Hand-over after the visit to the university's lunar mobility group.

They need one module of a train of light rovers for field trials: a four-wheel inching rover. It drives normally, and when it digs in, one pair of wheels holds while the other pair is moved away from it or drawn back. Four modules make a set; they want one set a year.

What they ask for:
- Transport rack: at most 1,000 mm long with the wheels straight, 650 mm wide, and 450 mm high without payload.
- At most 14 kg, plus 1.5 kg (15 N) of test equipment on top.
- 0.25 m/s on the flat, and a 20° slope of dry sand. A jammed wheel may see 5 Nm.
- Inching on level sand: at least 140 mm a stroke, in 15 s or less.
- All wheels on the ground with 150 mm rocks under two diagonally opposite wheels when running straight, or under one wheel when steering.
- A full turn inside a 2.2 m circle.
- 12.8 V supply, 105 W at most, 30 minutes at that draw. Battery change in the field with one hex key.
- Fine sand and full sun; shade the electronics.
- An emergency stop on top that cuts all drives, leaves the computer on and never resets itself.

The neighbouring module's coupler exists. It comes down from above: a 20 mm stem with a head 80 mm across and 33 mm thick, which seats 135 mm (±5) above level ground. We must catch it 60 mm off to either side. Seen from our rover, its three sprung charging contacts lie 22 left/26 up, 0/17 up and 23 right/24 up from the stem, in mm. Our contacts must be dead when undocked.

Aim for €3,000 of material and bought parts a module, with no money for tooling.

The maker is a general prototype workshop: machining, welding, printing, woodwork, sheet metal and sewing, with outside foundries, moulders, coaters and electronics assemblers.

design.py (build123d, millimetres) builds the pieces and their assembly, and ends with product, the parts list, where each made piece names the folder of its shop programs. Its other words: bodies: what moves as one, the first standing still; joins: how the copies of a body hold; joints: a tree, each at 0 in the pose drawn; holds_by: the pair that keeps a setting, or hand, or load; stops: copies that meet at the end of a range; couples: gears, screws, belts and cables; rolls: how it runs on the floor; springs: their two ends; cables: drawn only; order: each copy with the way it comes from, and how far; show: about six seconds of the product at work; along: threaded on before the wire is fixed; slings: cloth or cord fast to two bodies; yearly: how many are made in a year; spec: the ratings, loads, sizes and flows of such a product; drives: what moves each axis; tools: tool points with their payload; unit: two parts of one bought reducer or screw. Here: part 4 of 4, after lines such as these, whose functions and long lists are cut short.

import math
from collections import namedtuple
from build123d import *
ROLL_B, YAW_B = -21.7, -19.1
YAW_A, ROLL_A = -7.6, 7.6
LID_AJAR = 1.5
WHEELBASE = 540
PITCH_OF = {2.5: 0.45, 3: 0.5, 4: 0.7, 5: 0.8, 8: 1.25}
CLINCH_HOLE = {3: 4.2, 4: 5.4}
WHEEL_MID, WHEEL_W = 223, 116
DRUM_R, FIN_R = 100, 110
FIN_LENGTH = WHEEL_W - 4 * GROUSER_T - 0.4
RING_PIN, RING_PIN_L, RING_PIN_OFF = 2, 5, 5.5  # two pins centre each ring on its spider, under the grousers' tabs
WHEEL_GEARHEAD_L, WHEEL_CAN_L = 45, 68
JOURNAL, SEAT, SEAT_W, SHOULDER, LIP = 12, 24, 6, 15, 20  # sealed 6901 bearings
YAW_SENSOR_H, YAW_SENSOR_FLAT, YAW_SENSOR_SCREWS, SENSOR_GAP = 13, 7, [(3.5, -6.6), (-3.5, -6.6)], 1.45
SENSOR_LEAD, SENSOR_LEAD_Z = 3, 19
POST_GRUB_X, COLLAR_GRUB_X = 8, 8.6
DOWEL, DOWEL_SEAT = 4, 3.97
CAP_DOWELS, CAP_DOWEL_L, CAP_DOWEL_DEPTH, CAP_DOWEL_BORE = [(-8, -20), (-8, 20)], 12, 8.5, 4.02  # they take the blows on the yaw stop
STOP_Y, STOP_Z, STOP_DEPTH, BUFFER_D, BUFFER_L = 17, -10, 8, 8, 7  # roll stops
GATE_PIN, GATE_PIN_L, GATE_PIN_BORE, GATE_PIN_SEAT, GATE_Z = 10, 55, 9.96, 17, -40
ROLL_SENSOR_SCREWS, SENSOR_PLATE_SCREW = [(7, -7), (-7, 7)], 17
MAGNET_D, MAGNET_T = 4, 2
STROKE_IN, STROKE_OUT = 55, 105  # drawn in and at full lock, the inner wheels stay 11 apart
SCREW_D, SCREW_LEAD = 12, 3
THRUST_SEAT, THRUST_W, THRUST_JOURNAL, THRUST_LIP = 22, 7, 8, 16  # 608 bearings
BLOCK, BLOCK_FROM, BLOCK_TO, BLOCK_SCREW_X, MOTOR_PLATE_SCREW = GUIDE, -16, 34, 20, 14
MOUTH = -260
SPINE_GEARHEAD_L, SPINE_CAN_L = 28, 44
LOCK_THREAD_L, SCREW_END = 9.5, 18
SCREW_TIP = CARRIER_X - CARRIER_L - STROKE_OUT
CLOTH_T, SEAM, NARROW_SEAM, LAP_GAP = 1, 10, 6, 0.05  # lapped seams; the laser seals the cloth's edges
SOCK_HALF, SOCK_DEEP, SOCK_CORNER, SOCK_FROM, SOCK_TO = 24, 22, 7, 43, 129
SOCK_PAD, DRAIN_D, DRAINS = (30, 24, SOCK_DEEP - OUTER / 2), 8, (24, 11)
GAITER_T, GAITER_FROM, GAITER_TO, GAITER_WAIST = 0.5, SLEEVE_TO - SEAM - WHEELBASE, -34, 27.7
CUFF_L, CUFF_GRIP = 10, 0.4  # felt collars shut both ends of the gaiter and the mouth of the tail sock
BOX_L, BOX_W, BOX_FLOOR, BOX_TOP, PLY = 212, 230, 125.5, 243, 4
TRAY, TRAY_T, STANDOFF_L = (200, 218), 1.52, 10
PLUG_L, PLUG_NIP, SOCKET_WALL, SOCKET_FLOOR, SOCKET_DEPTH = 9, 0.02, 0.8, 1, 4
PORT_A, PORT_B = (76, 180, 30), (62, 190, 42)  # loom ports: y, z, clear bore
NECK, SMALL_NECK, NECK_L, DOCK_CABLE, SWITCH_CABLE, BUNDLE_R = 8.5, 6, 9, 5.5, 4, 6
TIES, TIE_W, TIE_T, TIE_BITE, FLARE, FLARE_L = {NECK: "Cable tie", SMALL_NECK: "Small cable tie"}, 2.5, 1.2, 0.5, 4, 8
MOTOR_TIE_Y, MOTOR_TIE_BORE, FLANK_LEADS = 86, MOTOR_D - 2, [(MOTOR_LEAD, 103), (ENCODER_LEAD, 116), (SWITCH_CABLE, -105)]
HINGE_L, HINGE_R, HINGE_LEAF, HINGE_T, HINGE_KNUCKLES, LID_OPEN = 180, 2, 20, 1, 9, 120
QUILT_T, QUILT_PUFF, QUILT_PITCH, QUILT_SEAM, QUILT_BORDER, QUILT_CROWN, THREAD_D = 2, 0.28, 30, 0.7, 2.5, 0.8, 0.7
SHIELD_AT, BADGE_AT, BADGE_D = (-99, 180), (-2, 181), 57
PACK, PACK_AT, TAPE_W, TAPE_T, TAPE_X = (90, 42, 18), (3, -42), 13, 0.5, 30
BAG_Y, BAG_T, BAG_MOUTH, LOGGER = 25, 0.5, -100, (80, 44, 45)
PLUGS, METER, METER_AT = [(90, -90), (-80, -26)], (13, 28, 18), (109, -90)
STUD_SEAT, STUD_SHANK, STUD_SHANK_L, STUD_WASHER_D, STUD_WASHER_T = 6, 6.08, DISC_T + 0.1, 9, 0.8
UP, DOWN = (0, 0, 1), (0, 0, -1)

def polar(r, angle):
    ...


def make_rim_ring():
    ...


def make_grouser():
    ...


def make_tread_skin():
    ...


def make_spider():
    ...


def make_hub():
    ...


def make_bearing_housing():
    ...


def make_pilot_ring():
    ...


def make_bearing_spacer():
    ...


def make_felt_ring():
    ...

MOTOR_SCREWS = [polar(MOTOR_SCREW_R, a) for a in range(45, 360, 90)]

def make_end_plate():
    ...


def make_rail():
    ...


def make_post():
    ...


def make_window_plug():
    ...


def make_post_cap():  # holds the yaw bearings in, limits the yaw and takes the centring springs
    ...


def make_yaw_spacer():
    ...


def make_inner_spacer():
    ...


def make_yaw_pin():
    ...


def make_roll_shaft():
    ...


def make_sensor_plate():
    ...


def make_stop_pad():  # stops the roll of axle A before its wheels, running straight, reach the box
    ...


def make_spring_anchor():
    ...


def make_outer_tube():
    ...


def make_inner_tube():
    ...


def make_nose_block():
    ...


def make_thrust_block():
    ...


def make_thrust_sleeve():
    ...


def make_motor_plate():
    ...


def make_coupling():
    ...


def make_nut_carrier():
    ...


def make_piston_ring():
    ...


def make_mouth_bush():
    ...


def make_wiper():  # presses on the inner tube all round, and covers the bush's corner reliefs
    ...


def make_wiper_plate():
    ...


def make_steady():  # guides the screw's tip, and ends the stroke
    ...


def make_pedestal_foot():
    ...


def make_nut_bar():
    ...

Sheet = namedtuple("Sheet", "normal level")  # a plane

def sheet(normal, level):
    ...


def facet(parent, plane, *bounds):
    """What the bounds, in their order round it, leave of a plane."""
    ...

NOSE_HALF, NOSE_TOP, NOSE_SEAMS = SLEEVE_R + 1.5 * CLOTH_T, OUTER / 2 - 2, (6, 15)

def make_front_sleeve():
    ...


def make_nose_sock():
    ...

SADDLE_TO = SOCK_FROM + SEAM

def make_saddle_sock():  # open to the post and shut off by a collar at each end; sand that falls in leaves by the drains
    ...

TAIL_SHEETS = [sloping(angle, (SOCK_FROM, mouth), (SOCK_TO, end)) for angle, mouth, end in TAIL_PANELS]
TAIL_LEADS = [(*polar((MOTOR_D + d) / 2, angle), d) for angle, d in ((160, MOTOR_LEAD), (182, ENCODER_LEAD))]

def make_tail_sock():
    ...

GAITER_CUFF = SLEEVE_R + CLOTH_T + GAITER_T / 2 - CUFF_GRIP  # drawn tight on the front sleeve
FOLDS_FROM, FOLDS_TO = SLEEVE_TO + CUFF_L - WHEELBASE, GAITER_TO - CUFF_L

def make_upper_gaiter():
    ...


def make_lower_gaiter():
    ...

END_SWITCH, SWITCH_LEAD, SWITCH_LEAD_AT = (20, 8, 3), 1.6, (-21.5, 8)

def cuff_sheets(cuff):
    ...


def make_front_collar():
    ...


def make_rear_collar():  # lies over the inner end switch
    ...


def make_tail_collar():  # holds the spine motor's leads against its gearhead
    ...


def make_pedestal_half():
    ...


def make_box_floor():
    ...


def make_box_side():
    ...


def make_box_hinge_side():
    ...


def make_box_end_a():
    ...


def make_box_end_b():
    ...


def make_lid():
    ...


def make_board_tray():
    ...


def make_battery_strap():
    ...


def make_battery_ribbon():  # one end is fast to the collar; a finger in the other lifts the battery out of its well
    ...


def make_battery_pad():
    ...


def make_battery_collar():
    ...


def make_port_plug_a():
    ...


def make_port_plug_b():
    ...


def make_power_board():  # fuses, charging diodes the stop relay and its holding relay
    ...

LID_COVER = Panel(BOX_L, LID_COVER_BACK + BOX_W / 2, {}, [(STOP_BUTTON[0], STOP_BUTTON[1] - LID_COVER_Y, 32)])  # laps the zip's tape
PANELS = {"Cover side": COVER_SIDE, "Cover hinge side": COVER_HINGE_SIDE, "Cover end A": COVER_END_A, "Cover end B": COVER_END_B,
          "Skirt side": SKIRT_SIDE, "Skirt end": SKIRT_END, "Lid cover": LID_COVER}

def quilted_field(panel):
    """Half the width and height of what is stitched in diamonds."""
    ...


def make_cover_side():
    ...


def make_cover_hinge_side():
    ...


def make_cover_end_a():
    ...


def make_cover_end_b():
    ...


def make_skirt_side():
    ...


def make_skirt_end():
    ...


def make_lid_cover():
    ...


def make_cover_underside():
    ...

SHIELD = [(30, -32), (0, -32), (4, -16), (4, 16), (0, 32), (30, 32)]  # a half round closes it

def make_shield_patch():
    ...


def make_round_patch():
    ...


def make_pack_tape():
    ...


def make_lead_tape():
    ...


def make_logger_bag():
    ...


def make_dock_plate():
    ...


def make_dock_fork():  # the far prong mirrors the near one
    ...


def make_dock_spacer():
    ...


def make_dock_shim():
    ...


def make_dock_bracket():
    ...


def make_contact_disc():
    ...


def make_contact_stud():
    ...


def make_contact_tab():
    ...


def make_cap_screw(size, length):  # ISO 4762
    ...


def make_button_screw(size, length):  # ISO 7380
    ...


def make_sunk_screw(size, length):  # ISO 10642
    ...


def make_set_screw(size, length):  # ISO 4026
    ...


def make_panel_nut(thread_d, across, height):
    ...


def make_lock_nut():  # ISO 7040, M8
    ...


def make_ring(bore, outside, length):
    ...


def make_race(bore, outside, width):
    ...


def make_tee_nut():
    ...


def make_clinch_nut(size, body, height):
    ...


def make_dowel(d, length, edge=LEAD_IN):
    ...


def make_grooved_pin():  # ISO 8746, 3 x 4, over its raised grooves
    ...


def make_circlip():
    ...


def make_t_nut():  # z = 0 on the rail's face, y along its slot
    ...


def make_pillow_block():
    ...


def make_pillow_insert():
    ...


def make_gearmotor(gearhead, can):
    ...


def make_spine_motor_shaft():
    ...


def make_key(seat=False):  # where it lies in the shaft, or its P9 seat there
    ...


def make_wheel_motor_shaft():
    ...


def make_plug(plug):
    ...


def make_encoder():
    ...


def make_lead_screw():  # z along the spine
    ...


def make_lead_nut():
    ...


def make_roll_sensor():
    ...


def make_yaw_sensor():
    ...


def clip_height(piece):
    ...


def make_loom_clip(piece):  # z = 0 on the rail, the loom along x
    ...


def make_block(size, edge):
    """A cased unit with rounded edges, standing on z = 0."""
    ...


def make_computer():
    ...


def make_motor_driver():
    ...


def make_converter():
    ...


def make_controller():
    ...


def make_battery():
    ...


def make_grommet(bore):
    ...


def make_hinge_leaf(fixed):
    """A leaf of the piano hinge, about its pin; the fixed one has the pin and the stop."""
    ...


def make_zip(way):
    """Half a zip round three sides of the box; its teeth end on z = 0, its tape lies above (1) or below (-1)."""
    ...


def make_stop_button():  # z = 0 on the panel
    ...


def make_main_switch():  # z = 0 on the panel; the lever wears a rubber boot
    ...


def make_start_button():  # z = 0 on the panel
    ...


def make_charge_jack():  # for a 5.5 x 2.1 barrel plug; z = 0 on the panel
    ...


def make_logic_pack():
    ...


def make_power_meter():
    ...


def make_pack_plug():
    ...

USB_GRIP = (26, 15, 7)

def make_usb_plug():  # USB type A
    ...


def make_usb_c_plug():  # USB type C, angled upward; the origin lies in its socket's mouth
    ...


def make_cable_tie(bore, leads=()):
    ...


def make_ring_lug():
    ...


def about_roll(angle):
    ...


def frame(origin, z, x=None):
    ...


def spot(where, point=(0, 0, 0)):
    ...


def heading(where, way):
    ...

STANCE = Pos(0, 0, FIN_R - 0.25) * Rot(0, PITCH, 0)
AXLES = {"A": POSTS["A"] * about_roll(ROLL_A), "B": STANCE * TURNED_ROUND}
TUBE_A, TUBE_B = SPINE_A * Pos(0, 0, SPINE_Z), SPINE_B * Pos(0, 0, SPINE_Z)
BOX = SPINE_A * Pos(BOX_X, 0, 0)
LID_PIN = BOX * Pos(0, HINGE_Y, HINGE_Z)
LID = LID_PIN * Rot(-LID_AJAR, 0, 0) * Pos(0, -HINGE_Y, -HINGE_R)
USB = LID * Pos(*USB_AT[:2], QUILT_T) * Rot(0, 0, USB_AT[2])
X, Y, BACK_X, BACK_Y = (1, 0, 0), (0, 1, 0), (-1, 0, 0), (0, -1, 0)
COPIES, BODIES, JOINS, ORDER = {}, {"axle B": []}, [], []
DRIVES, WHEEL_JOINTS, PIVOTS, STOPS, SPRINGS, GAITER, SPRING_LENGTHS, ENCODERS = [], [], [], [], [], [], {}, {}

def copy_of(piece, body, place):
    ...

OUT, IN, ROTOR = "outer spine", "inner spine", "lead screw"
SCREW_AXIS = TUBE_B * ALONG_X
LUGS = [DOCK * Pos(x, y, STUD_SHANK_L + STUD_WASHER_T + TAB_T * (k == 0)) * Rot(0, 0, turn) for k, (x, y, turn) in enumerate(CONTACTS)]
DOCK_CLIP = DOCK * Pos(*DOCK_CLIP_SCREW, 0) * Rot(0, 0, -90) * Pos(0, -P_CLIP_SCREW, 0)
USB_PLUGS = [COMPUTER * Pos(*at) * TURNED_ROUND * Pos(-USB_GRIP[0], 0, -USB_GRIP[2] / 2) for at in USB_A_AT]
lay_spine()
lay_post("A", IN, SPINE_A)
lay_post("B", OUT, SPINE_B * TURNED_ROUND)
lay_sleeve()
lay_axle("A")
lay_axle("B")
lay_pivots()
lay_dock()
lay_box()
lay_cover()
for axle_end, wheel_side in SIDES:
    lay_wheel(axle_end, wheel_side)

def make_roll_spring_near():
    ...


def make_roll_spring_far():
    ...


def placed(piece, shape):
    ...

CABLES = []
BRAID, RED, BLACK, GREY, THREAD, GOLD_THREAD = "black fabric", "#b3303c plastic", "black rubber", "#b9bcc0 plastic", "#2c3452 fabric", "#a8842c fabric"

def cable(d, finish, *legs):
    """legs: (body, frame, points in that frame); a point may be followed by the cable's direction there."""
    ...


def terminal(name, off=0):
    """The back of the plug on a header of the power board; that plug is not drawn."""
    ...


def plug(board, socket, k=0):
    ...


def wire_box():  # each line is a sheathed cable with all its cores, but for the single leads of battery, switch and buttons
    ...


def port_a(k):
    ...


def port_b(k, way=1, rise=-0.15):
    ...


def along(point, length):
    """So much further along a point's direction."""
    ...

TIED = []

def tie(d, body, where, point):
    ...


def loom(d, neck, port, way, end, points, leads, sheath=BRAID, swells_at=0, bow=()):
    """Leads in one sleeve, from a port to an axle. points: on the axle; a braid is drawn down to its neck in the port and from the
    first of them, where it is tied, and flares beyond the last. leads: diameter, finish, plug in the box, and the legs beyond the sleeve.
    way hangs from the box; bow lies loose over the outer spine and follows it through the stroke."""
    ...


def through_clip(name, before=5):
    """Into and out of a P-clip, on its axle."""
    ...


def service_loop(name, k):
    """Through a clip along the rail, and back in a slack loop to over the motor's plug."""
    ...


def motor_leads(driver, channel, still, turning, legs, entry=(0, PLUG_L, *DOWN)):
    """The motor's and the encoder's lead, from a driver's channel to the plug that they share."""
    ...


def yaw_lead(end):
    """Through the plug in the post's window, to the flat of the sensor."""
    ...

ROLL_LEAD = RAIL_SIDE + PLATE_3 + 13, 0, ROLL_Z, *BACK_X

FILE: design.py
def wire_axle_a():
    a = "axle A", AXLES["A"]
    near = motor_leads(0, 1, "axle A", "wheel A near", lambda k: [(*a, [(21, -22 - 3 * k, 48), *service_loop("near A", k)])])
    yaw = (SENSOR_LEAD, GREY, plug("Controller", "yaw A"),
           (*a, [(34, -16, 54), (48, -26, 32), (36, -46, 32), *through_clip("near A"), (2, -102, 46), (-14, -84, 58), (-10, -20, 68), (-4, 28, 58), (0, 40, 32)]), yaw_lead("A"))
    loom(14, NECK, port_a(0), [(-146, 80, 217), (-154, 48, 263), (-155, -10, 262), (-158, -47, 231), (-147, -58, 196), (-136, -50, 150)],
         "A", [(25, -13, 77, 0, 0.1, -1), (25, -12.6, 73, 0, 0.1, -1)], [*near, yaw])
    far = motor_leads(0, 2, "axle A", "wheel A far", lambda k: [(*a, service_loop("far A", k))])
    roll = (2.5, BLACK, plug("Controller", "roll A"), (*a, [*through_clip("far A"), (28, 94, 32), (42, 78, 31), (58, 34, 32), (66, 12, 39), ROLL_LEAD]))
    loom(12, NECK, port_a(1), [(-134, 62, 215), (-134, 26, 254), (-138, -20, 247), (-134, -38, 200), (-125, -12, 146), (-121, 18, 100)],
         "A", [(23, 47, 55, -0.2, 0.8, -1), (22.4, 49.4, 52, -0.2, 0.8, -1)], [*far, roll])
    dock = [(2, RED, terminal("dock"), (*a, [(-31, 26 + 2 * k, 80)]), ("axle A", lug, [(13, 0, 1.65, *BACK_X)])) for k, lug in enumerate(LUGS)]
    clip = *spot(AXLES["A"].inverse() * DOCK_CLIP, (0, 0, clip_height("Small loom clip"))), *DOWN
    slack = [(-148, 93, 176, -0.3, 0.2, -0.8), (-151, 84, 148, 0.2, -0.7, -0.6), (-160, 38, 140, -0.7, -0.6, -0.2)]  # for full lock with full roll
    loom(DOCK_CABLE, DOCK_CABLE, port_a(2), slack, "A", [along(clip, -6), along(clip, 6)], dock, RED)


# From the box to axle B each loom hangs in an S-shaped service loop between the wheels, which is still slack at full stroke, yaw and roll.
# Only the port and the axle hold it
BUNDLE = Plane((172, -30, 176), x_dir=(1, 2, -2), z_dir=(2, -5, -4))


def bundled(angle, r=BUNDLE_R):
    return *BUNDLE.from_local_coords(polar(r, angle)), *BUNDLE.z_dir


LOOM_WAYS = {  # the upper half of the loop, from the middle of the box
    "far": [(132, 52, 199, 1, -0.45, -0.1), (136, 50, 198.6, 1, -0.55, -0.1), (162, 10, 195), bundled(165), (176, -51, 154)],
    "near": [(139, 40, 179), bundled(255), (209, -47, 135)],
    "spine": [(153, 42, 176), bundled(345), (182, -45, 138)],
    "sensors": [(154, 46, 187), bundled(75), (198, -38, 126)],
    "switches": [(147, 47, 192), bundled(0, 0), (200, -44, 122)],
}
LOOM_BOWS = {  # its lower half, from the yaw axis of axle B
    "far": [(-207, 21, 37), (-190, 19, 24), (-117, -24, 28)],
    "near": [(-142, 58, 70), (-116, 61, 61), (-77, 37, 60)],
    "spine": [(-176, 55, 27), (-150, 51, 16), (-94, -18, 21)],
    "sensors": [(-190, 63, 53), (-178, 61, 13), (-142, 56, -3)],
    "switches": [(-157, 55, 54), (-117, 65, 41), (-96, 59, 46)],
}


def wire_axle_b():
    b, beside = ("axle B", AXLES["B"]), -SWITCH_LEAD_AT[0]
    drops = [[(7, 41, 28.5, -0.6, 0.6, -0.4), (3, 51, 20.5, 0.1, 0.7, -0.6), (15.5, 66, 3.5, 0.4, 0.7, -0.6)],
             [(7.5, 43.5, 29, -0.4, 0.8, -0.4), (16, 63.5, 1.5, 0.2, 0.7, -0.7)],
             [(-6, 42, 42, -0.2, 0.7, -0.7), (-14, 63, 6, -0.5, 0.6, -0.5)]]

    def under_axle(k):
        """Down between encoder and rail, out of the post's swing, through the tie on the near motor, and in a slack loop under it."""
        d, angle = FLANK_LEADS[k]
        z, x = polar((MOTOR_TIE_BORE + d) / 2, angle)
        return *b, [*drops[k], (x, MOTOR_TIE_Y, z, *Y), (x, 118, z - 4), (0.8 * x, 145, z - 30), (0.5 * x + 6, 120, z - 53)]

    def into_saddle(k):
        """Through the slot and along the tube's flank, under the thrust block's screw."""
        z = -6 - 4 * k
        return OUT, TUBE_B, [(-8, -46, z - 10), (-1, -27, z - 1, 1, 1, 0.2), (BLOCK_SCREW_X, -beside, z, 1, 0, 0.15), (39, -beside, 2 - 5 * k)]

    near = motor_leads(1, 1, "axle B", "wheel B near", lambda k: [(*b, service_loop("near", k))])
    loom(14, NECK, port_b(1), LOOM_WAYS["near"], "B", [(27, 31, 57, -0.7, 0.75, -0.35), (24.5, 33.7, 55.7, -0.7, 0.75, -0.35)], near, bow=LOOM_BOWS["near"])
    far = motor_leads(1, 2, "axle B", "wheel B far", lambda k: [(*b, [(0, -36, 42), (-6, -48, 56 + 2 * k), (-3, -63, 48)])])
    loom(14, NECK, port_b(0), LOOM_WAYS["far"], "B", through_clip("far", 8), far, swells_at=2, bow=LOOM_BOWS["far"])
    first = LOOM_WAYS["far"][0]
    tie(NECK, IN, BOX, first)
    cable(14 + FLARE, BRAID, (IN, BOX, [along(first, -16), along(first, -6)]))
    spine = motor_leads(2, 1, OUT, ROTOR, lambda k: [under_axle(k), into_saddle(k),
                                                     (OUT, TUBE_B, [(SOCK_FROM + CUFF_L, *TAIL_LEADS[k][:2], *X), (72, -14 - 3 * k, 14 - 3 * k), (90, -5 + 3 * k, 21)])], (-2.8, PLUG_L - 2, *Y))
    loom(12, NECK, port_b(2, rise=-0.1), LOOM_WAYS["spine"], "B", through_clip("spine", 8), spine, bow=LOOM_BOWS["spine"])
    yaw = (SENSOR_LEAD, GREY, plug("Controller", "yaw B"), (*b, [(-8, -55, 37), (-36, -33, 37), (-43, 2, 24), (-42, 30, 8), (-33.5, 55.5, 4), (-16, 58.5, 3.5), (-6, 58.5, 15), (-2, 50, 30.5)]), yaw_lead("B"))
    roll = (2.5, BLACK, plug("Controller", "roll B"), (*b, [(4, -56, 36), (10, -47, 45), (30, -46, 46), (56, -30, 46), (65, -11, 43), ROLL_LEAD]))
    loom(12, SMALL_NECK, port_b(3), LOOM_WAYS["sensors"], "B", through_clip("sensors", 8), [yaw, roll], bow=LOOM_BOWS["sensors"])
    near, far = COPIES["End switch"]
    switches = [(SWITCH_LEAD, BLACK, plug("Controller", "switch in"), (OUT, TUBE_B, [(2, -46, -20), (-8, -25, -8), (-12, -beside, -2)]), (OUT, near, [(10, 0, 1.5, *BACK_X)])),
                (SWITCH_LEAD, BLACK, plug("Controller", "switch out"), (OUT, TUBE_B, [(3, -46, -18), (-7, -25, -6), (-16, -beside, 6), *[(x, *SWITCH_LEAD_AT, *BACK_X) for x in (GAITER_TO, -150)]]), (OUT, far, [(10, 0, 1.5, *BACK_X)]))]
    loom(SWITCH_CABLE, SWITCH_CABLE, port_b(4), LOOM_WAYS["switches"], "B", [(20, -26, 66), (4, 12, 62), *under_axle(2)[2]], switches, GREY, bow=LOOM_BOWS["switches"])
    TIED.append(copy_of("Bundle tie", IN, BOX * BUNDLE.location))
    strap = copy_of("Long cable tie", "axle B", AXLES["B"] * frame((0, MOTOR_TIE_Y, 0), Y, UP))
    TIED.append(strap)
    JOINS.append([strap, next(drive["by"][0] for drive in DRIVES if drive["joint"] == "wheel B near"), "tie"])


def stitches(body, where, outline, finish=THREAD, closed=True):
    """A row of stitches along straight lines."""
    points, row = [Vector(p) for p in outline], []
    for a, b in zip(points, points[1:] + points[:closed]):
        way = (b - a).normalized()
        row += [(*(a + way * 1.5), *way), (*(b - way * 1.5), *way)]
    cable(THREAD_D, finish, (body, where, row + row[:closed]))


def sew_sleeve():
    def round_about(body, z, sheets, t):
        stitches(body, SCREW_AXIS, facet(None, sheet(UP, z), *[Sheet(normal, level + t / 2 + 0.1) for normal, level in sheets]).outline)

    nose = NOSE_HALF + CLOTH_T / 2
    for x in NOSE_SEAMS:
        stitches(IN, TUBE_A, [(x, -nose, NOSE_TOP), (x, -nose, -nose), (x, nose, -nose), (x, nose, NOSE_TOP)], closed=False)
    for body, cuff, rows in ((IN, GAITER_CUFF, (GAITER_FROM + 7, FOLDS_FROM - 7)), (OUT, GAITER_WAIST, (FOLDS_TO + 3, GAITER_TO - 3))):
        for z in rows:
            round_about(body, z, cuff_sheets(cuff), GAITER_T)
    for z in (SADDLE_TO + 3, SOCK_TO - 4):
        round_about(OUT, z, TAIL_SHEETS, CLOTH_T)


def quilting(panel):
    """The diagonal rows of stitches, each from end to end; they stop at the ports."""
    w, h = quilted_field(panel)
    count = int((w + h - QUILT_BORDER) / QUILT_PITCH)
    for slope, off in [(slope, k * QUILT_PITCH) for slope in (1, -1) for k in range(-count, count + 1)]:
        ends = [max(-w, off - h), min(w, off + h)]
        for x, y, d in panel.ports:
            if (chord := (d / 2 + QUILT_BORDER) ** 2 / 2 - (x - off - slope * y) ** 2 / 4) > 0:
                ends += [(x + off + slope * y) / 2 + s * math.sqrt(chord) for s in (-1, 1)]
        ends.sort()
        yield from ([(x, slope * (x - off), QUILT_T) for x in row] for row in zip(ends[::2], ends[1::2]))


def sew_cover():
    for piece, panel in PANELS.items():
        for place in COPIES[piece]:
            for row in quilting(panel):
                cable(THREAD_D, GOLD_THREAD, ("lid" if panel is LID_COVER else IN, place, row))
    rim = [(*polar(BADGE_D / 2 - 1, a), CLOTH_T, *polar(1, a + 90), 0) for a in range(0, 361, 45)]
    cable(THREAD_D, THREAD, (IN, COPIES["Round patch"][0], rim))
    bow = [(SHIELD[0][0] + x, y) for x, y in (polar(SHIELD[-1][1], a) for a in range(75, -90, -15))]
    stitches(IN, COPIES["Shield patch"][0], [(*p, CLOTH_T) for p in SHIELD + bow])

def wire_lid():
    lid, z = ("lid", LID), QUILT_T
    (x1, y1), (x2, y2), (xm, ym) = *PLUGS, METER_AT
    pack = PACK_AT[0]
    side, back = xm + METER[0] / 2, ym + METER[1] / 2
    cable(2.6, RED, (*lid, [(side, ym + 6, z + 4, 1, 1, 0.3), (127, -69, 14), (145, -55, 38), (149, -40, 70), (123, -25, 100), (87, -20, 110), (76, -25, 78), (84, -42, 30), (x1 + 3, y1 + 8, z + 8, 0, -1, -0.2)]))
    cable(2, BLACK, (*lid, [(xm + 4, back, z + 5, 0.4, 1, 0), (127, -40, 12), (138, -22, 34), (121, -20, 68), (87, -19, 104), (72, -23, 84), (76, -40, 30), (x1 - 3, y1 + 8, z + 8, 0, -1, -0.2)]))
    cable(2.6, BLACK, (*lid, [(xm - 2, back, z + 12, -0.3, 1, 0.3), (94, -42, 34), (90, -27, 78), (80, -22, 108), (48, -35, 88), (2, -45, 63), (-34, -40, 48), (x2 + 4, y2 - 4, z + 10, -0.7, 0.2, -1)]))
    cable(2.8, BLACK, (*lid, [(pack - 30, -40, z + PACK[2], *UP), (-29, -45, 59), (-1, -35, 89), (34, -30, 84), (62, -28, 66), (76, -30, 30), (xm - 4, back, z + 6, 0.4, -1, -0.2)]))
    cable(2.8, BLACK, (*lid, [(pack - 3, -42, z + PACK[2], *UP), (2, -50, 60), (-27, -45, 86), (-55, -40, 78), (-68, -35, 52), (x2 + 6, y2, z + 10, -0.1, 0, -1)]))
    cable(2.6, RED, (*lid, [(x2, y2 - 4, z + 10, 0.6, -0.3, 1), (-54, -48, 48), (-30, -35, 83), (1, -20, 98), (33, -32, 70), (72, -48, 22), (x1 + 8, y1 + 8, z + 8, 0.2, -1, -0.2)]))
    # the meter's lead is taped down beside the hinge, and its loop to the port lets the lid open fully
    cable(3.5, BLACK, (*lid, [(xm, back, z + 8, *Y), (104, -10, z + 2), (94, 60, z + 1), (98, 88, z + 2), (116, 104, 2)]),
          (IN, BOX, [(136, 102, 226), (142, 90, 198), (128, 78, 181), port_b(5, -1), (76, 76, 186), (56, 90, 178), (70, 104, 164), (94, 100, 156), (96, 82, 153)]), (IN, USB_PLUGS[1], [(0, 0, USB_GRIP[2] / 2, *X)]))
    cable(3, BLACK, (*lid, [(pack + PACK[0] / 2, PACK_AT[1] + 8, z + 5, *X), (76, -12, z + 2), (78, 40, z + 2), (78, 88, z + 3), (94, 106, z + 3)]), ("lid", USB, [(0, 0, 3, *X)]))  # the pack's charging lead
    for k, finish in enumerate((RED, BLACK)):
        cable(2.6, finish, (*lid, [(x2 + 12, y2 - 4 + 3 * k, z + 4, 1, -1, 0), (-60, -62 - 3 * k, z + 2), (-30, -68 - 3 * k, z + 2), (20, -72 - 3 * k, z + 2), (x1 - 12, y1 - 4 + 8 * (1 - k), z + 4, *X)]))
        cable(2, finish, (*lid, [(x2 - 3 * k, y2 + 4, z + 10, 0.3, -0.2, 1), (-74 - 3 * k, -27, 48), (-88, -14, 68 + 3 * k), (-112, 8, 52), (-118, 22 + 3 * k, 24), (BAG_MOUTH, BAG_Y + 3 * k, 12, *X), (-LOGGER[0] / 2, BAG_Y + 3 * k, 14, *X)]))


wire_box()
wire_axle_a()
wire_axle_b()
wire_lid()
sew_sleeve()
sew_cover()
ORDER.append({"put": TIED, "in_place": "tied"})



def far_wheel_height(at):
    spine = STANCE * about_roll(ROLL_B + at["roll B"]) * Rot(0, 0, YAW_B + at["yaw B"]) * Pos(-WHEELBASE - at["slide"], 0, 0)
    axle = spine * Rot(0, 0, YAW_A + at["yaw A"]) * about_roll(ROLL_A + at["roll A"])
    tilt = heading(axle, Y)[2]
    return spot(axle, (0, WHEEL_MID, 0))[2] - FIN_R * math.sqrt(1 - tilt**2) - FIN_LENGTH / 2 * abs(tilt)


def scene(seconds, ahead, slide, yaw_b, roll_b, yaw_a):
    at = {"slide": slide, "yaw B": yaw_b, "roll B": roll_b, "yaw A": yaw_a, "roll A": 0}
    for _ in range(12):
        at["roll A"] -= math.degrees((far_wheel_height(at) - 0.3) / WHEEL_MID)
    turns = {f"wheel A {side}": -math.degrees((ahead + slide + s * WHEEL_MID * math.radians(yaw_b + yaw_a)) / FIN_R) for side, s in (("near", -1), ("far", 1))}
    return {"move": {name: round(value, 1) for name, value in {"roll": -ahead, **at, **turns}.items()}, "seconds": seconds}


SHOW = [
    scene(1.0, 150, 0, 0, 0, 0),
    scene(1.2, 150, 100, 0, 0, 0),
    scene(1.2, 300, -50, 0, 0, 0),
    scene(1.0, 370, 0, -6, 0, 24),
    scene(0.8, 430, 0, 6, 4, -10),
    scene(0.8, 500, 0, 0, 0, 0),
]


if __name__ == "__main__":
    assembly = Compound(children=[
        *placed("Rim ring", make_rim_ring()),  # Rim ring
        *placed("Grouser", make_grouser()),  # Grouser
        *placed("Tread skin", make_tread_skin()),  # Tread skin
        *placed("Spider", make_spider()),  # Spider
        *placed("Hub", make_hub()),  # Hub
        *placed("Bearing housing", make_bearing_housing()),  # Bearing housing
        *placed("Pilot ring", make_pilot_ring()),  # Pilot ring
        *placed("Bearing spacer", make_bearing_spacer()),  # Bearing spacer
        *placed("Felt ring", make_felt_ring()),  # Felt ring
        *placed("End plate", make_end_plate()),  # End plate
        *placed("Rail", make_rail()),  # Rail
        *placed("Post", make_post()),  # Post
        *placed("Post cap", make_post_cap()),  # Post cap
        *placed("Window plug", make_window_plug()),  # Window plug
        *placed("Yaw spacer", make_yaw_spacer()),  # Yaw spacer
        *placed("Inner spacer", make_inner_spacer()),  # Inner spacer
        *placed("Yaw pin", make_yaw_pin()),  # Yaw pin
        *placed("Roll shaft", make_roll_shaft()),  # Roll shaft
        *placed("Sensor plate", make_sensor_plate()),  # Sensor plate
        *placed("Stop pad", make_stop_pad()),  # Stop pad
        *placed("Spring anchor", make_spring_anchor()),  # Spring anchor
        *placed("Roll spring near", make_roll_spring_near()),  # Roll spring near
        *placed("Roll spring far", make_roll_spring_far()),  # Roll spring far
        *placed("Outer tube", make_outer_tube()),  # Outer tube
        *placed("Inner tube", make_inner_tube()),  # Inner tube
        *placed("Nose block", make_nose_block()),  # Nose block
        *placed("Thrust block", make_thrust_block()),  # Thrust block
        *placed("Thrust sleeve", make_thrust_sleeve()),  # Thrust sleeve
        *placed("Motor plate", make_motor_plate()),  # Motor plate
        *placed("Coupling", make_coupling()),  # Coupling
        *placed("Nut carrier", make_nut_carrier()),  # Nut carrier
        *placed("Piston ring", make_piston_ring()),  # Piston ring
        *placed("Mouth bush", make_mouth_bush()),  # Mouth bush
        *placed("Wiper", make_wiper()),  # Wiper
        *placed("Wiper plate", make_wiper_plate()),  # Wiper plate
        *placed("Steady", make_steady()),  # Steady
        *placed("Pedestal foot", make_pedestal_foot()),  # Pedestal foot
        *placed("Nut bar", make_nut_bar()),  # Nut bar
        *placed("Front sleeve", make_front_sleeve()),  # Front sleeve
        *placed("Nose sock", make_nose_sock()),  # Nose sock
        *placed("Saddle sock", make_saddle_sock()),  # Saddle sock
        *placed("Tail sock", make_tail_sock()),  # Tail sock
        *placed("Upper gaiter", make_upper_gaiter()),  # Upper gaiter
        *placed("Lower gaiter", make_lower_gaiter()),  # Lower gaiter
        *placed("Front collar", make_front_collar()),  # Front collar
        *placed("Rear collar", make_rear_collar()),  # Rear collar
        *placed("Tail collar", make_tail_collar()),  # Tail collar
        *placed("Pedestal half", make_pedestal_half()),  # Pedestal half
        *placed("Box floor", make_box_floor()),  # Box floor
        *placed("Box side", make_box_side()),  # Box side
        *placed("Box hinge side", make_box_hinge_side()),  # Box hinge side
        *placed("Box end A", make_box_end_a()),  # Box end A
        *placed("Box end B", make_box_end_b()),  # Box end B
        *placed("Lid", make_lid()),  # Lid
        *placed("Board tray", make_board_tray()),  # Board tray
        *placed("Battery strap", make_battery_strap()),  # Battery strap
        *placed("Battery ribbon", make_battery_ribbon()),  # Battery ribbon
        *placed("Battery pad", make_battery_pad()),  # Battery pad
        *placed("Battery collar", make_battery_collar()),  # Battery collar
        *placed("Port plug A", make_port_plug_a()),  # Port plug A
        *placed("Port plug B", make_port_plug_b()),  # Port plug B
        *placed("Power board", make_power_board()),  # Power board
        *placed("Cover side", make_cover_side()),  # Cover side
        *placed("Cover hinge side", make_cover_hinge_side()),  # Cover hinge side
        *placed("Cover end A", make_cover_end_a()),  # Cover end A
        *placed("Cover end B", make_cover_end_b()),  # Cover end B
        *placed("Skirt side", make_skirt_side()),  # Skirt side
        *placed("Skirt end", make_skirt_end()),  # Skirt end
        *placed("Lid cover", make_lid_cover()),  # Lid cover
        *placed("Cover underside", make_cover_underside()),  # Cover underside
        *placed("Shield patch", make_shield_patch()),  # Shield patch
        *placed("Round patch", make_round_patch()),  # Round patch
        *placed("Pack tape", make_pack_tape()),  # Pack tape
        *placed("Lead tape", make_lead_tape()),  # Lead tape
        *placed("Logger bag", make_logger_bag()),  # Logger bag
        *placed("Dock plate", make_dock_plate()),  # Dock plate
        *placed("Dock fork", make_dock_fork()),  # Dock fork
        *placed("Dock spacer", make_dock_spacer()),  # Dock spacer
        *placed("Dock shim", make_dock_shim()),  # Dock shim
        *placed("Dock bracket", make_dock_bracket()),  # Dock bracket
        *placed("Contact disc", make_contact_disc()),  # Contact disc
        *placed("Contact stud", make_contact_stud()),  # Contact stud
        *placed("Contact tab", make_contact_tab()),  # Contact tab
        *placed("Cap screw M2.5x8", make_cap_screw(2.5, 8)),  # Cap screw M2.5x8
        *placed("Cap screw M3x5", make_cap_screw(3, 5)),  # Cap screw M3x5
        *placed("Cap screw M3x8", make_cap_screw(3, 8)),  # Cap screw M3x8
        *placed("Cap screw M3x12", make_cap_screw(3, 12)),  # Cap screw M3x12
        *placed("Cap screw M3x30", make_cap_screw(3, 30)),  # Cap screw M3x30
        *placed("Cap screw M4x8", make_cap_screw(4, 8)),  # Cap screw M4x8
        *placed("Cap screw M4x10", make_cap_screw(4, 10)),  # Cap screw M4x10
        *placed("Cap screw M4x55", make_cap_screw(4, 55)),  # Cap screw M4x55
        *placed("Cap screw M5x16", make_cap_screw(5, 16)),  # Cap screw M5x16
        *placed("Cap screw M5x20", make_cap_screw(5, 20)),  # Cap screw M5x20
        *placed("Cap screw M5x25", make_cap_screw(5, 25)),  # Cap screw M5x25
        *placed("Button screw M2.5x8", make_button_screw(2.5, 8)),  # Button screw M2.5x8
        *placed("Button screw M2.5x10", make_button_screw(2.5, 10)),  # Button screw M2.5x10
        *placed("Button screw M3x6", make_button_screw(3, 6)),  # Button screw M3x6
        *placed("Button screw M3x8", make_button_screw(3, 8)),  # Button screw M3x8
        *placed("Button screw M4x6", make_button_screw(4, 6)),  # Button screw M4x6
        *placed("Button screw M4x8", make_button_screw(4, 8)),  # Button screw M4x8
        *placed("Button screw M4x10", make_button_screw(4, 10)),  # Button screw M4x10
        *placed("Button screw M4x20", make_button_screw(4, 20)),  # Button screw M4x20
        *placed("Sunk screw M3x6", make_sunk_screw(3, 6)),  # Sunk screw M3x6
        *placed("Sunk screw M3x10", make_sunk_screw(3, 10)),  # Sunk screw M3x10
        *placed("Sunk screw M3x12", make_sunk_screw(3, 12)),  # Sunk screw M3x12
        *placed("Sunk screw M4x8", make_sunk_screw(4, 8)),  # Sunk screw M4x8
        *placed("Set screw M3x3", make_set_screw(3, 3)),  # Set screw M3x3
        *placed("Set screw M4x6", make_set_screw(4, 6)),  # Set screw M4x6
        *placed("Tee nut", make_tee_nut()),  # Tee nut
        *placed("Lock nut M8", make_lock_nut()),  # Lock nut M8
        *placed("Panel nut M8", make_panel_nut(8, 13, 4)),  # Panel nut M8
        *placed("Panel nut M12", make_panel_nut(12, 14, 2.5)),  # Panel nut M12
        *placed("Clinch nut M3", make_clinch_nut(3, 6.3, 1.5)),  # Clinch nut M3
        *placed("Clinch nut M4", make_clinch_nut(4, 7.9, 2)),  # Clinch nut M4
        *placed("Standoff M2.5", make_ring(2.5, CLINCH_HOLE[3], STANDOFF_L)),  # Standoff M2.5
        *placed("Standoff M3", make_ring(3, CLINCH_HOLE[3], STANDOFF_L)),  # Standoff M3
        *placed("Grooved pin", make_grooved_pin()),  # Grooved pin
        *placed("Dowel 4x12", make_dowel(DOWEL, CAP_DOWEL_L)),  # Dowel 4x12
        *placed("Dowel 4x16", make_dowel(DOWEL, 16)),  # Dowel 4x16
        *placed("Gate pin", make_dowel(GATE_PIN, GATE_PIN_L, 1)),  # Gate pin
        *placed("Spring pin", make_dowel(RING_PIN + 0.02, RING_PIN_L, 0.2)),  # Spring pin
        *placed("Key", make_key()),  # Key
        *placed("Magnet", make_dowel(MAGNET_D, MAGNET_T, 0.15)),  # Magnet
        *placed("Angle magnet", make_dowel(MAGNET_D, MAGNET_T, 0.15)),  # Angle magnet
        *placed("Bearing 6901 outer ring", make_race(16.3, SEAT, SEAT_W)),  # Bearing 6901 outer ring
        *placed("Bearing 6901 inner ring", make_race(JOURNAL, 15.8, SEAT_W)),  # Bearing 6901 inner ring
        *placed("Bearing 608 outer ring", make_race(13, THRUST_SEAT, THRUST_W)),  # Bearing 608 outer ring
        *placed("Bearing 608 inner ring", make_race(THRUST_JOURNAL, 12.5, THRUST_W)),  # Bearing 608 inner ring
        *placed("Circlip", make_circlip()),  # Circlip
        *placed("T-nut", make_t_nut()),  # T-nut
        *placed("Buffer", make_ring(DOWEL, BUFFER_D, BUFFER_L)),  # Buffer
        *placed("Pillow block", make_pillow_block()),  # Pillow block
        *placed("Pillow insert", make_pillow_insert()),  # Pillow insert
        *placed("Wheel motor", make_gearmotor(WHEEL_GEARHEAD_L, WHEEL_CAN_L)),  # Wheel motor
        *placed("Wheel motor shaft", make_wheel_motor_shaft()),  # Wheel motor shaft
        *placed("Spine motor", make_gearmotor(SPINE_GEARHEAD_L, SPINE_CAN_L)),  # Spine motor
        *placed("Spine motor shaft", make_spine_motor_shaft()),  # Spine motor shaft
        *placed("Encoder", make_encoder()),  # Encoder
        *placed("Lead screw", make_lead_screw()),  # Lead screw
        *placed("Lead nut", make_lead_nut()),  # Lead nut
        *placed("End switch", make_block(END_SWITCH, 0.5)),  # End switch
        *placed("Sock pad", make_block(SOCK_PAD, 0.5)),  # Sock pad
        *placed("Roll sensor", make_roll_sensor()),  # Roll sensor
        *placed("Yaw sensor", make_yaw_sensor()),  # Yaw sensor
        *placed("Loom clip", make_loom_clip("Loom clip")),  # Loom clip
        *placed("Small loom clip", make_loom_clip("Small loom clip")),  # Small loom clip
        *placed("Power plug", make_plug("Power plug")),  # Power plug
        *placed("Signal plug", make_plug("Signal plug")),  # Signal plug
        *placed("Motor plug", make_plug("Motor plug")),  # Motor plug
        *placed("USB-C plug", make_usb_c_plug()),  # USB-C plug
        *placed("Computer", make_computer()),  # Computer
        *placed("Motor driver", make_motor_driver()),  # Motor driver
        *placed("Converter", make_converter()),  # Converter
        *placed("Controller", make_controller()),  # Controller
        *placed("Battery", make_battery()),  # Battery
        *placed("Grommet A", make_grommet(PORT_A[2])),  # Grommet A
        *placed("Grommet B", make_grommet(PORT_B[2])),  # Grommet B
        *placed("Hinge wall leaf", make_hinge_leaf(True)),  # Hinge wall leaf
        *placed("Hinge lid leaf", make_hinge_leaf(False)),  # Hinge lid leaf
        *placed("Zip lower half", make_zip(-1)),  # Zip lower half
        *placed("Zip upper half", make_zip(1)),  # Zip upper half
        *placed("Stop button", make_stop_button()),  # Stop button
        *placed("Stop button nut", make_ring(22, 28, 5)),  # Stop button nut
        *placed("Main switch", make_main_switch()),  # Main switch
        *placed("Start button", make_start_button()),  # Start button
        *placed("Charge jack", make_charge_jack()),  # Charge jack
        *placed("Logic pack", make_logic_pack()),  # Logic pack
        *placed("Pack plug", make_pack_plug()),  # Pack plug
        *placed("Power meter", make_power_meter()),  # Power meter
        *placed("USB plug", make_usb_plug()),  # USB plug
        *placed("Logger", make_block(LOGGER, 3)),  # Logger
        *placed("Cable tie", make_cable_tie(NECK - 2 * TIE_BITE)),  # Cable tie
        *placed("Small cable tie", make_cable_tie(SMALL_NECK - 2 * TIE_BITE)),  # Small cable tie
        *placed("Long cable tie", make_cable_tie(MOTOR_TIE_BORE, FLANK_LEADS)),  # Long cable tie
        *placed("Bundle tie", make_cable_tie(2 * BUNDLE_R + NECK - 2 * TIE_BITE)),  # Bundle tie
        *placed("Ring lug", make_ring_lug()),  # Ring lug
        *placed("Stud washer", make_ring(3.2, STUD_WASHER_D, STUD_WASHER_T)),  # Stud washer
    ])

GOLD, WHITE_CLOTH = "gold", "#e4e6f2 fabric"  # the cover's cloth is sold with its gold foil on
SEALED_6901 = "sealed ball bearing 6901-2RS, 12 x 24 x 6"
PILLOW = "pillow block bearing KP08"
WHEEL_MOTOR = "DC gear motor 32 mm, 12 V 20 W, 264:1, 26 rpm, shaft 6 x 28 with keyseat"
SPINE_MOTOR = "DC gear motor 32 mm, 12 V 18 W, 19:1, 300 rpm, 0.45 Nm"
LEAD_SCREW = "lead screw Tr12x3 with machined ends and flange nut"
HINGE = "piano hinge 180 x 40 with 120 degree stop"


def made(folder, material, finish, **more):
    return {"folder": folder, "material": material, "finish": finish, **more}


def unit(name, material, finish, grams, **more):
    return {"bought": name, "material": material, "finish": finish, "grams": grams, **more}


def thread(d, start, end, male=False, pitch=None):
    return {"male": male, "d": d, "pitch": pitch or PITCH_OF[d], "from": start, "to": end}


MOTOR_THREADS = [thread(3, (*p, 0), (*p, -7)) for p in MOTOR_SCREWS]
PIECES = {
    "Rim ring": made("rim_ring", "aluminium 6061-T6", "aluminium"),
    "Grouser": made("grouser", "aluminium 5052-H32", "aluminium"),
    "Tread skin": made("tread_skin", "aluminium 5052-H32", "aluminium"),
    "Spider": made("spider", "aluminium 5052-H32", "aluminium"),
    "Hub": made("hub", "stainless steel 303", "stainless steel"),
    "Bearing housing": made("bearing_housing", "aluminium 6061-T6", "aluminium"),
    "Pilot ring": made("pilot_ring", "aluminium 6061-T6", "aluminium"),
    "Bearing spacer": made("bearing_spacer", "aluminium 6061-T6", "aluminium"),
    "Felt ring": made("felt_ring", "felt", "grey felt"),
    "End plate": made("end_plate", "aluminium 6061-T6", "aluminium"),
    "Rail": made("rail", "aluminium 6063-T6", "aluminium"),
    "Post": made("post", "aluminium 6061-T6", "aluminium"),
    "Post cap": made("post_cap", "aluminium 6061-T6", "aluminium"),
    "Window plug": made("window_plug", "rubber EPDM", "black rubber"),
    "Yaw spacer": made("yaw_spacer", "aluminium 6061-T6", "aluminium"),
    "Inner spacer": made("inner_spacer", "aluminium 6061-T6", "aluminium"),
    "Yaw pin": made("yaw_pin", "stainless steel 303", "stainless steel"),
    "Roll shaft": made("roll_shaft", "stainless steel 303", "stainless steel"),
    "Sensor plate": made("sensor_plate", "aluminium 6061-T6", "aluminium"),
    "Stop pad": made("stop_pad", "aluminium 6061-T6", "aluminium"),
    "Spring anchor": made("spring_anchor", "aluminium 6061-T6", "aluminium"),
    "Roll spring near": made("roll_spring_near", "stainless steel 304", "stainless steel"),
    "Roll spring far": made("roll_spring_far", "stainless steel 304", "stainless steel"),
    "Outer tube": made("outer_tube", "aluminium 6063-T6", "aluminium"),
    "Inner tube": made("inner_tube", "aluminium 6063-T6", "aluminium"),
    "Nose block": made("nose_block", "aluminium 6061-T6", "aluminium"),
    "Thrust block": made("thrust_block", "aluminium 6061-T6", "aluminium"),
    "Thrust sleeve": made("thrust_sleeve", "aluminium 6061-T6", "aluminium"),
    "Motor plate": made("motor_plate", "aluminium 6061-T6", "aluminium"),
    "Coupling": made("coupling", "stainless steel 303", "stainless steel"),
    "Nut carrier": made("nut_carrier", "aluminium 6061-T6", "aluminium"),
    "Piston ring": made("piston_ring", "acetal (POM)", "white plastic"),
    "Mouth bush": made("mouth_bush", "acetal (POM)", "white plastic"),
    "Wiper": made("wiper", "felt", "grey felt"),
    "Wiper plate": made("wiper_plate", "stainless steel 304", "stainless steel"),
    "Steady": made("steady", "acetal (POM)", "white plastic"),
    "Pedestal foot": made("pedestal_foot", "aluminium 6061-T6", "aluminium"),
    "Nut bar": made("nut_bar", "aluminium 6061-T6", "aluminium"),
    "Front sleeve": made("front_sleeve", "fabric", WHITE_CLOTH),
    "Nose sock": made("nose_sock", "fabric", WHITE_CLOTH),
    "Saddle sock": made("saddle_sock", "fabric", WHITE_CLOTH),
    "Tail sock": made("tail_sock", "fabric", WHITE_CLOTH),
    "Upper gaiter": made("upper_gaiter", "fabric", WHITE_CLOTH),
    "Lower gaiter": made("lower_gaiter", "fabric", WHITE_CLOTH),
    "Front collar": made("front_collar", "felt", "white felt"),
    "Rear collar": made("rear_collar", "felt", "white felt"),
    "Tail collar": made("tail_collar", "felt", "white felt"),
    "Pedestal half": made("pedestal_half", "aluminium 5052-H32", "aluminium"),
    "Box floor": made("box_floor", "plywood", "maple"),
    "Box side": made("box_side", "plywood", "maple"),
    "Box hinge side": made("box_hinge_side", "plywood", "maple"),
    "Box end A": made("box_end_a", "plywood", "maple"),
    "Box end B": made("box_end_b", "plywood", "maple"),
    "Lid": made("lid", "plywood", "maple"),
    "Board tray": made("board_tray", "aluminium 5052-H32", "aluminium"),
    "Battery strap": made("battery_strap", "aluminium 5052-H32", "aluminium"),
    "Battery ribbon": made("battery_ribbon", "fabric", "black fabric"),
    "Battery pad": made("battery_pad", "foam", "dark grey foam"),
    "Battery collar": made("battery_collar", "foam", "dark grey foam"),
    "Port plug A": made("port_plug_a", "rubber EPDM", "black rubber"),
    "Port plug B": made("port_plug_b", "rubber EPDM", "black rubber"),
    "Power board": made("power_board", "FR4", "green plastic"),
    "Cover side": made("cover_side", "fabric", GOLD),
    "Cover hinge side": made("cover_hinge_side", "fabric", GOLD),
    "Cover end A": made("cover_end_a", "fabric", GOLD),
    "Cover end B": made("cover_end_b", "fabric", GOLD),
    "Skirt side": made("skirt_side", "fabric", GOLD),
    "Skirt end": made("skirt_end", "fabric", GOLD),
    "Lid cover": made("lid_cover", "fabric", GOLD),
    "Cover underside": made("cover_underside", "fabric", GOLD),
    "Shield patch": made("shield_patch", "fabric", WHITE_CLOTH),
    "Round patch": made("round_patch", "fabric", "#2444b0 fabric"),
    "Pack tape": made("pack_tape", "fabric", WHITE_CLOTH),
    "Lead tape": made("lead_tape", "fabric", WHITE_CLOTH),
    "Logger bag": made("logger_bag", "fabric", WHITE_CLOTH),
    "Dock plate": made("dock_plate", "stainless steel 304", "stainless steel"),
    "Dock fork": made("dock_fork", "aluminium 5052-H32", "aluminium"),
    "Dock spacer": made("dock_spacer", "aluminium 6061-T6", "aluminium"),
    "Dock shim": made("dock_shim", "aluminium 6061-T6", "aluminium"),
    "Dock bracket": made("dock_bracket", "aluminium 6063-T6", "aluminium"),
    "Contact disc": made("contact_disc", "acetal (POM)", "black plastic"),
    "Contact stud": made("contact_stud", "brass C360", "brass"),
    "Contact tab": made("contact_tab", "phosphor bronze", "copper"),
    "Cap screw M2.5x8": {"bought": "ISO4762 M2.5x8", "finish": "stainless steel"},
    "Cap screw M3x5": {"bought": "ISO4762 M3x5", "finish": "stainless steel"},
    "Cap screw M3x8": {"bought": "ISO4762 M3x8", "finish": "stainless steel"},
    "Cap screw M3x12": {"bought": "ISO4762 M3x12", "finish": "stainless steel"},
    "Cap screw M3x30": {"bought": "ISO4762 M3x30", "finish": "stainless steel"},
    "Cap screw M4x8": {"bought": "ISO4762 M4x8", "finish": "stainless steel"},
    "Cap screw M4x10": {"bought": "ISO4762 M4x10", "finish": "stainless steel"},
    "Cap screw M4x55": {"bought": "ISO4762 M4x55", "finish": "stainless steel"},
    "Cap screw M5x16": {"bought": "ISO4762 M5x16", "finish": "stainless steel"},
    "Cap screw M5x20": {"bought": "ISO4762 M5x20", "finish": "stainless steel"},
    "Cap screw M5x25": {"bought": "ISO4762 M5x25", "finish": "stainless steel"},
    "Button screw M2.5x8": {"bought": "ISO7380 M2.5x8", "finish": "stainless steel"},
    "Button screw M2.5x10": {"bought": "ISO7380 M2.5x10", "finish": "stainless steel"},
    "Button screw M3x6": {"bought": "ISO7380 M3x6", "finish": "stainless steel"},
    "Button screw M3x8": {"bought": "ISO7380 M3x8", "finish": "stainless steel"},
    "Button screw M4x6": {"bought": "ISO7380 M4x6", "finish": "stainless steel"},
    "Button screw M4x8": {"bought": "ISO7380 M4x8", "finish": "stainless steel"},
    "Button screw M4x10": {"bought": "ISO7380 M4x10", "finish": "stainless steel"},
    "Button screw M4x20": {"bought": "ISO7380 M4x20", "finish": "stainless steel"},
    "Sunk screw M3x6": {"bought": "ISO10642 M3x6", "finish": "stainless steel"},
    "Sunk screw M3x10": {"bought": "ISO10642 M3x10", "finish": "stainless steel"},
    "Sunk screw M3x12": {"bought": "ISO10642 M3x12", "finish": "stainless steel"},
    "Sunk screw M4x8": {"bought": "ISO10642 M4x8", "finish": "stainless steel"},
    "Set screw M3x3": {"bought": "ISO4026 M3x3", "finish": "stainless steel"},
    "Set screw M4x6": {"bought": "ISO4026 M4x6", "finish": "stainless steel"},
    "Tee nut": unit("pronged tee nut M3 for wood", "steel", "zinc steel", 0.6, threads=[thread(3, (0, 0, 0.4 - PLY), (0, 0, 0.8))]),
    "Lock nut M8": {"bought": "ISO7040 M8"},
    "Panel nut M8": {"bought": "ISO4035 M8x1"},
    "Panel nut M12": unit("panel nut M12x1", "brass", "chrome", 1, threads=[thread(12, (0, 0, 0), (0, 0, 2.5), pitch=1)]),
    "Clinch nut M3": {"bought": "CLINCH M3"},
    "Clinch nut M4": {"bought": "CLINCH M4"},
    "Standoff M2.5": {"bought": "STANDOFF M2.5x10"},
    "Standoff M3": {"bought": "STANDOFF M3x10"},
    "Grooved pin": unit("grooved pin with round head ISO 8746 3x4", "steel", "zinc steel", 0.4),
    "Dowel 4x12": unit("hardened dowel pin ISO 8734 4 m6 x 12", "bearing steel 100Cr6", "steel", 1.2),
    "Dowel 4x16": unit("hardened dowel pin ISO 8734 4 m6 x 16", "bearing steel 100Cr6", "steel", 1.6),
    "Gate pin": unit("hardened stainless dowel pin ISO 8734 10 m6 x 55", "stainless steel", "stainless steel", 34),
    "Spring pin": unit("coiled spring pin ISO 8750 2 x 5", "stainless steel", "stainless steel", 0.1),
    "Key": unit("parallel key DIN 6885 A 2 x 2 x 20", "steel", "steel", 0.6),
    "Magnet": {"bought": "MAGNET 4x2"},  # magnetised along its axis, for the end switches
    "Angle magnet": unit("encoder magnet N35 4 x 2, diametrically magnetised", "steel", "chrome", 0.2),  # each sensor's zero is taught against a stop
    "Bearing 6901 outer ring": unit(SEALED_6901, "bearing steel 100Cr6", "steel", 7),
    "Bearing 6901 inner ring": unit(SEALED_6901, "bearing steel 100Cr6", "steel", 4),
    "Bearing 608 outer ring": {"bought": "BEARING 608"},
    "Bearing 608 inner ring": {"bought": "BEARING 608"},
    "Circlip": unit("circlip DIN 471 12x1", "spring steel", "blackened steel", 0.5, flexible=True),
    "T-nut": unit("T-nut M4 for slot 6", "steel", "zinc steel", 2.3, threads=[thread(4, (0, 0, -0.6), (0, 0, -5))]),
    "Buffer": unit("rubber sleeve 8 x 7, bore 3.5 before it is stretched on", "rubber", "black rubber", 0.3),
    "Pillow block": unit(PILLOW, "zinc", "zinc", 24),
    "Pillow insert": unit(PILLOW, "steel", "#4a6fb0 paint", 12, threads=[thread(3, (COLLAR_GRUB_X, 0, 6.5), (COLLAR_GRUB_X, 0, 4))]),
    "Wheel motor": unit(WHEEL_MOTOR, "steel", "black paint", 360, threads=MOTOR_THREADS),
    "Wheel motor shaft": unit(WHEEL_MOTOR, "steel", "steel", 6),
    "Spine motor": unit(SPINE_MOTOR, "steel", "black paint", 240, threads=MOTOR_THREADS),
    "Spine motor shaft": unit(SPINE_MOTOR, "steel", "steel", 6),
    "Encoder": unit("magnetic quadrature encoder 5 V, 12 counts, with keyed 6-way socket, 8 A a pole, for itself and the motor", "PA6", "#8a2420 plastic", 9),
    "Lead screw": unit(LEAD_SCREW, "steel", "steel", 155, threads=[thread(8, (0, 0, LOCK_THREAD_L), (0, 0, -1), True), thread(5, (0, 0, SCREW_TIP), (0, 0, SCREW_TIP + 13))]),
    "Lead nut": unit(LEAD_SCREW, "phosphor bronze", "bronze", 58),
    "End switch": unit("Hall-effect end sensor 5 V, flat, self-adhesive", "PA6", "black plastic", 2),
    "Sock pad": unit("self-adhesive hook-and-loop pad 30 x 24", "fabric", "white fabric", 1),
    "Roll sensor": unit("contactless angle sensor 5 V, 12 bit, flange type", "PA6", "black plastic", 8, threads=[thread(3, (*p, 0), (*p, 4)) for p in ROLL_SENSOR_SCREWS]),
    "Yaw sensor": unit("contactless angle sensor 5 V, 12 bit, round 20 mm, with its lead", "PA6", "black plastic", 8, threads=[thread(3, (*p, 0), (*p, -6)) for p in YAW_SENSOR_SCREWS]),
    "Loom clip": unit("P-clip 7, nylon", "PA6", "black plastic", 0.7),
    "Small loom clip": unit("P-clip 5, nylon", "PA6", "black plastic", 0.6),
    "Power plug": unit("keyed two-pole plug 15 A", "PA6", "yellow plastic", 1),
    "Signal plug": unit("keyed four-pole plug, 2 mm pitch, 2 A", "PA6", "white plastic", 0.3),
    "Motor plug": unit("keyed six-pole latching plug, 8 A a pole", "PA6", "white plastic", 1.5),
    "USB-C plug": unit("angled USB-C plug, moulded on its lead, 3 A", "PVC", "black plastic", 4),
    "Computer": unit("Raspberry Pi 4 computer with radio, 5 V 5 W", "FR4", "green plastic", 46),
    "Motor driver": unit("dual DC motor driver 6-34 V, 2 x 7.5 A, with encoder inputs and current sensing", "FR4", "#1c2f5a plastic", 32),
    "Converter": unit("step-down converter module 12 V to 5 V 5 A", "FR4", "#1c2f5a plastic", 14),
    "Controller": unit("microcontroller board with inertial unit, 5 V 0.5 W", "FR4", "#1c2f5a plastic", 10),
    "Battery": unit("LiFePO4 battery 12.8 V 6 Ah, with 20 A protection board and thermistor", "ABS", "black plastic", 750),
    "Grommet A": unit("rubber grommet 30 x 34 x 4", "rubber", "black rubber", 3),
    "Grommet B": unit("rubber grommet 42 x 46 x 4", "rubber", "black rubber", 5),
    "Hinge wall leaf": unit(HINGE, "aluminium", "aluminium", 12),
    "Hinge lid leaf": unit(HINGE, "aluminium", "aluminium", 8),

    "Zip lower half": unit("zip no. 8, 630 long, slider side", "fabric", "black fabric", 9),
    "Zip upper half": unit("zip no. 8, 630 long, pin side", "fabric", "black fabric", 9),
    "Stop button": unit("latching emergency stop button 22 mm, normally closed, 24 V 3 A", "PA6", "red plastic", 38, threads=[thread(22, (0, 0, -PLY - 8), (0, 0, -1), True, 1)]),
    "Stop button nut": unit("ring nut M22x1", "PA6", "black plastic", 2, threads=[thread(22, (0, 0, 0), (0, 0, 5), pitch=1)]),
    "Main switch": unit("sealed toggle switch, 12 V DC 25 A", "PA6", "black plastic", 28, threads=[thread(12, (0, 0, 6), (0, 0, -PLY), True, 1)]),
    "Start button": unit("sealed push button 12 mm, normally open, 24 V 2 A", "PA6", "green plastic", 6, threads=[thread(12, (0, 0, -12), (0, 0, 0), True, 1)]),
    "Charge jack": {"bought": "JACK 5.5x2.1"},
    "Logic pack": unit("lithium polymer battery 7.4 V 2.7 Ah, with protection board, thermistor and its own step-up charger for 5 V USB", "PVC", "black plastic", 135),
    "Pack plug": unit("keyed two-pole power connector 30 A", "PC", "#b02a24 plastic", 8),
    "Power meter": unit("inline power meter 60 V 30 A", "ABS", "black plastic", 22),
    "USB plug": unit("USB-A plug, moulded on its lead", "PVC", "black plastic", 6),
    "Logger": unit("self-contained position and motion logger 7.4 V 1 W", "ABS", "#2c6a48 plastic", 95),
    "Cable tie": unit("cable tie 100 x 2.5", "PA6", "white plastic", 0.3, flexible=True),
    "Small cable tie": unit("cable tie 80 x 2.5", "PA6", "white plastic", 0.2, flexible=True),
    "Long cable tie": unit("cable tie 140 x 2.5", "PA6", "white plastic", 0.4, flexible=True),
    "Bundle tie": unit("cable tie 140 x 2.5, black", "PA6", "black plastic", 0.4, flexible=True),
    "Ring lug": unit("insulated ring terminal M3", "copper", "red plastic", 1),
    "Stud washer": unit("brass washer ISO 7093, 3.2 x 9 x 0.8", "brass", "brass", 0.4),
}

product = {
    "name": "Four-wheel inching lunar rover module",
    "yearly": 4,
    "pieces": PIECES,
    "bodies": BODIES,
    "joins": JOINS,
    "joints": [
        *PIVOTS[:2],
        {"name": "slide", "type": "slide", "on": OUT, "moves": IN, "at": spot(TUBE_B, (MOUTH, 0, 0)), "axis": heading(TUBE_B, BACK_X), "range": [-STROKE_IN, STROKE_OUT]},
        {"name": "lead screw", "type": "hinge", "on": OUT, "moves": ROTOR, "at": spot(TUBE_B, (-THRUST_W, 0, 0)), "axis": heading(TUBE_B, X)},
        # The box overhangs axle A: at any yaw the gate pin or a buffer ends the roll before a wheel reaches the cover
        *PIVOTS[:1:-1],
        *WHEEL_JOINTS,
        {"name": "lid", "type": "hinge", "on": IN, "moves": "lid", "at": spot(LID_PIN), "axis": heading(BOX, BACK_X), "range": [-LID_AJAR, LID_OPEN - LID_AJAR], "holds_by": "hand"},
    ],
    "stops": STOPS,
    "couples": [{"follows": "lead screw", "drive": "slide", "ratio": 360 / SCREW_LEAD, "between": ["Lead screw-1", "Lead nut-1"], "unit": True}],
    "springs": SPRINGS,
    "slings": [[strip, OUT, IN] for strip in GAITER],
    "drives": DRIVES,
    "tools": [{"on": "Lid-1", "at": spot(LID), "payload_kg": 1.5}],
    # Rails: 12.8 V from the battery through the 20 A main fuse and the main switch. Through the stop relay, 12.8 V at 18 A to the
    #   motor drivers, each by its own fuse (10, 10 and 5 A) and a 1.5 mm2 feed. Through the 3 A logic fuse, the converter gives
    #   5 V, up to 5 A, to the computer, and by its USB to controller, encoders and sensors.
    # Charging: the jack (14.6 V 3 A charger) and the dock's studs (plus, minus, sense) each feed the battery through a diode and
    #   a common 5 A fuse, switch on or off. The studs are dead when undocked; the partner's side of the dock has the sprung contacts.
    # Each motor has a 0.75 mm2 lead (3.7 A peak, the spine's 3 A) and an encoder lead, which share its plug.
    # Driver 1 (2 x 7.5 A): the wheel motors of axle A and their encoders, one loom each. Driver 2: those of axle B, one loom each.
    # Driver 3: the spine motor and its encoder, by the third loom at axle B and on under the sleeve.
    # Controller: yaw A in the near and roll A in the far loom of axle A, both sensors of axle B in its fourth loom, the end switches
    #   in the grey cable, a link to each driver, and the motor rail and the dock's sense stud from the power board.
    # The stop button, normally closed, lies in the relay's coil circuit: it cuts all drives and leaves the logic on. A second relay's contact
    #   holds that circuit, so only the start button brings it back, after charging the rail through 10 ohms. No brakes or fans.
    # The logger on the lid is a payload with its own pack, 7.4 V at 0.2 A; a meter reports its draw to the computer by USB.
    "cables": CABLES,
    "order": ORDER,
    "rolls": {"along": [1, 0, 0], "wheels": [[f"wheel B {side}", *[c for c in BODIES[f"wheel B {side}"] if c.startswith("Grouser")]] for side in ("near", "far")]},
    "show": SHOW,
    "spec": {
        "grams": 12000,
        "volts": 12.8,
        "watts": 105,
        "loads": [{"on": "Lid-1", "newtons": 15, "way": [0, 0, -1]}, {"joint": "wheel B near", "newton_metres": 5}],
    },
}
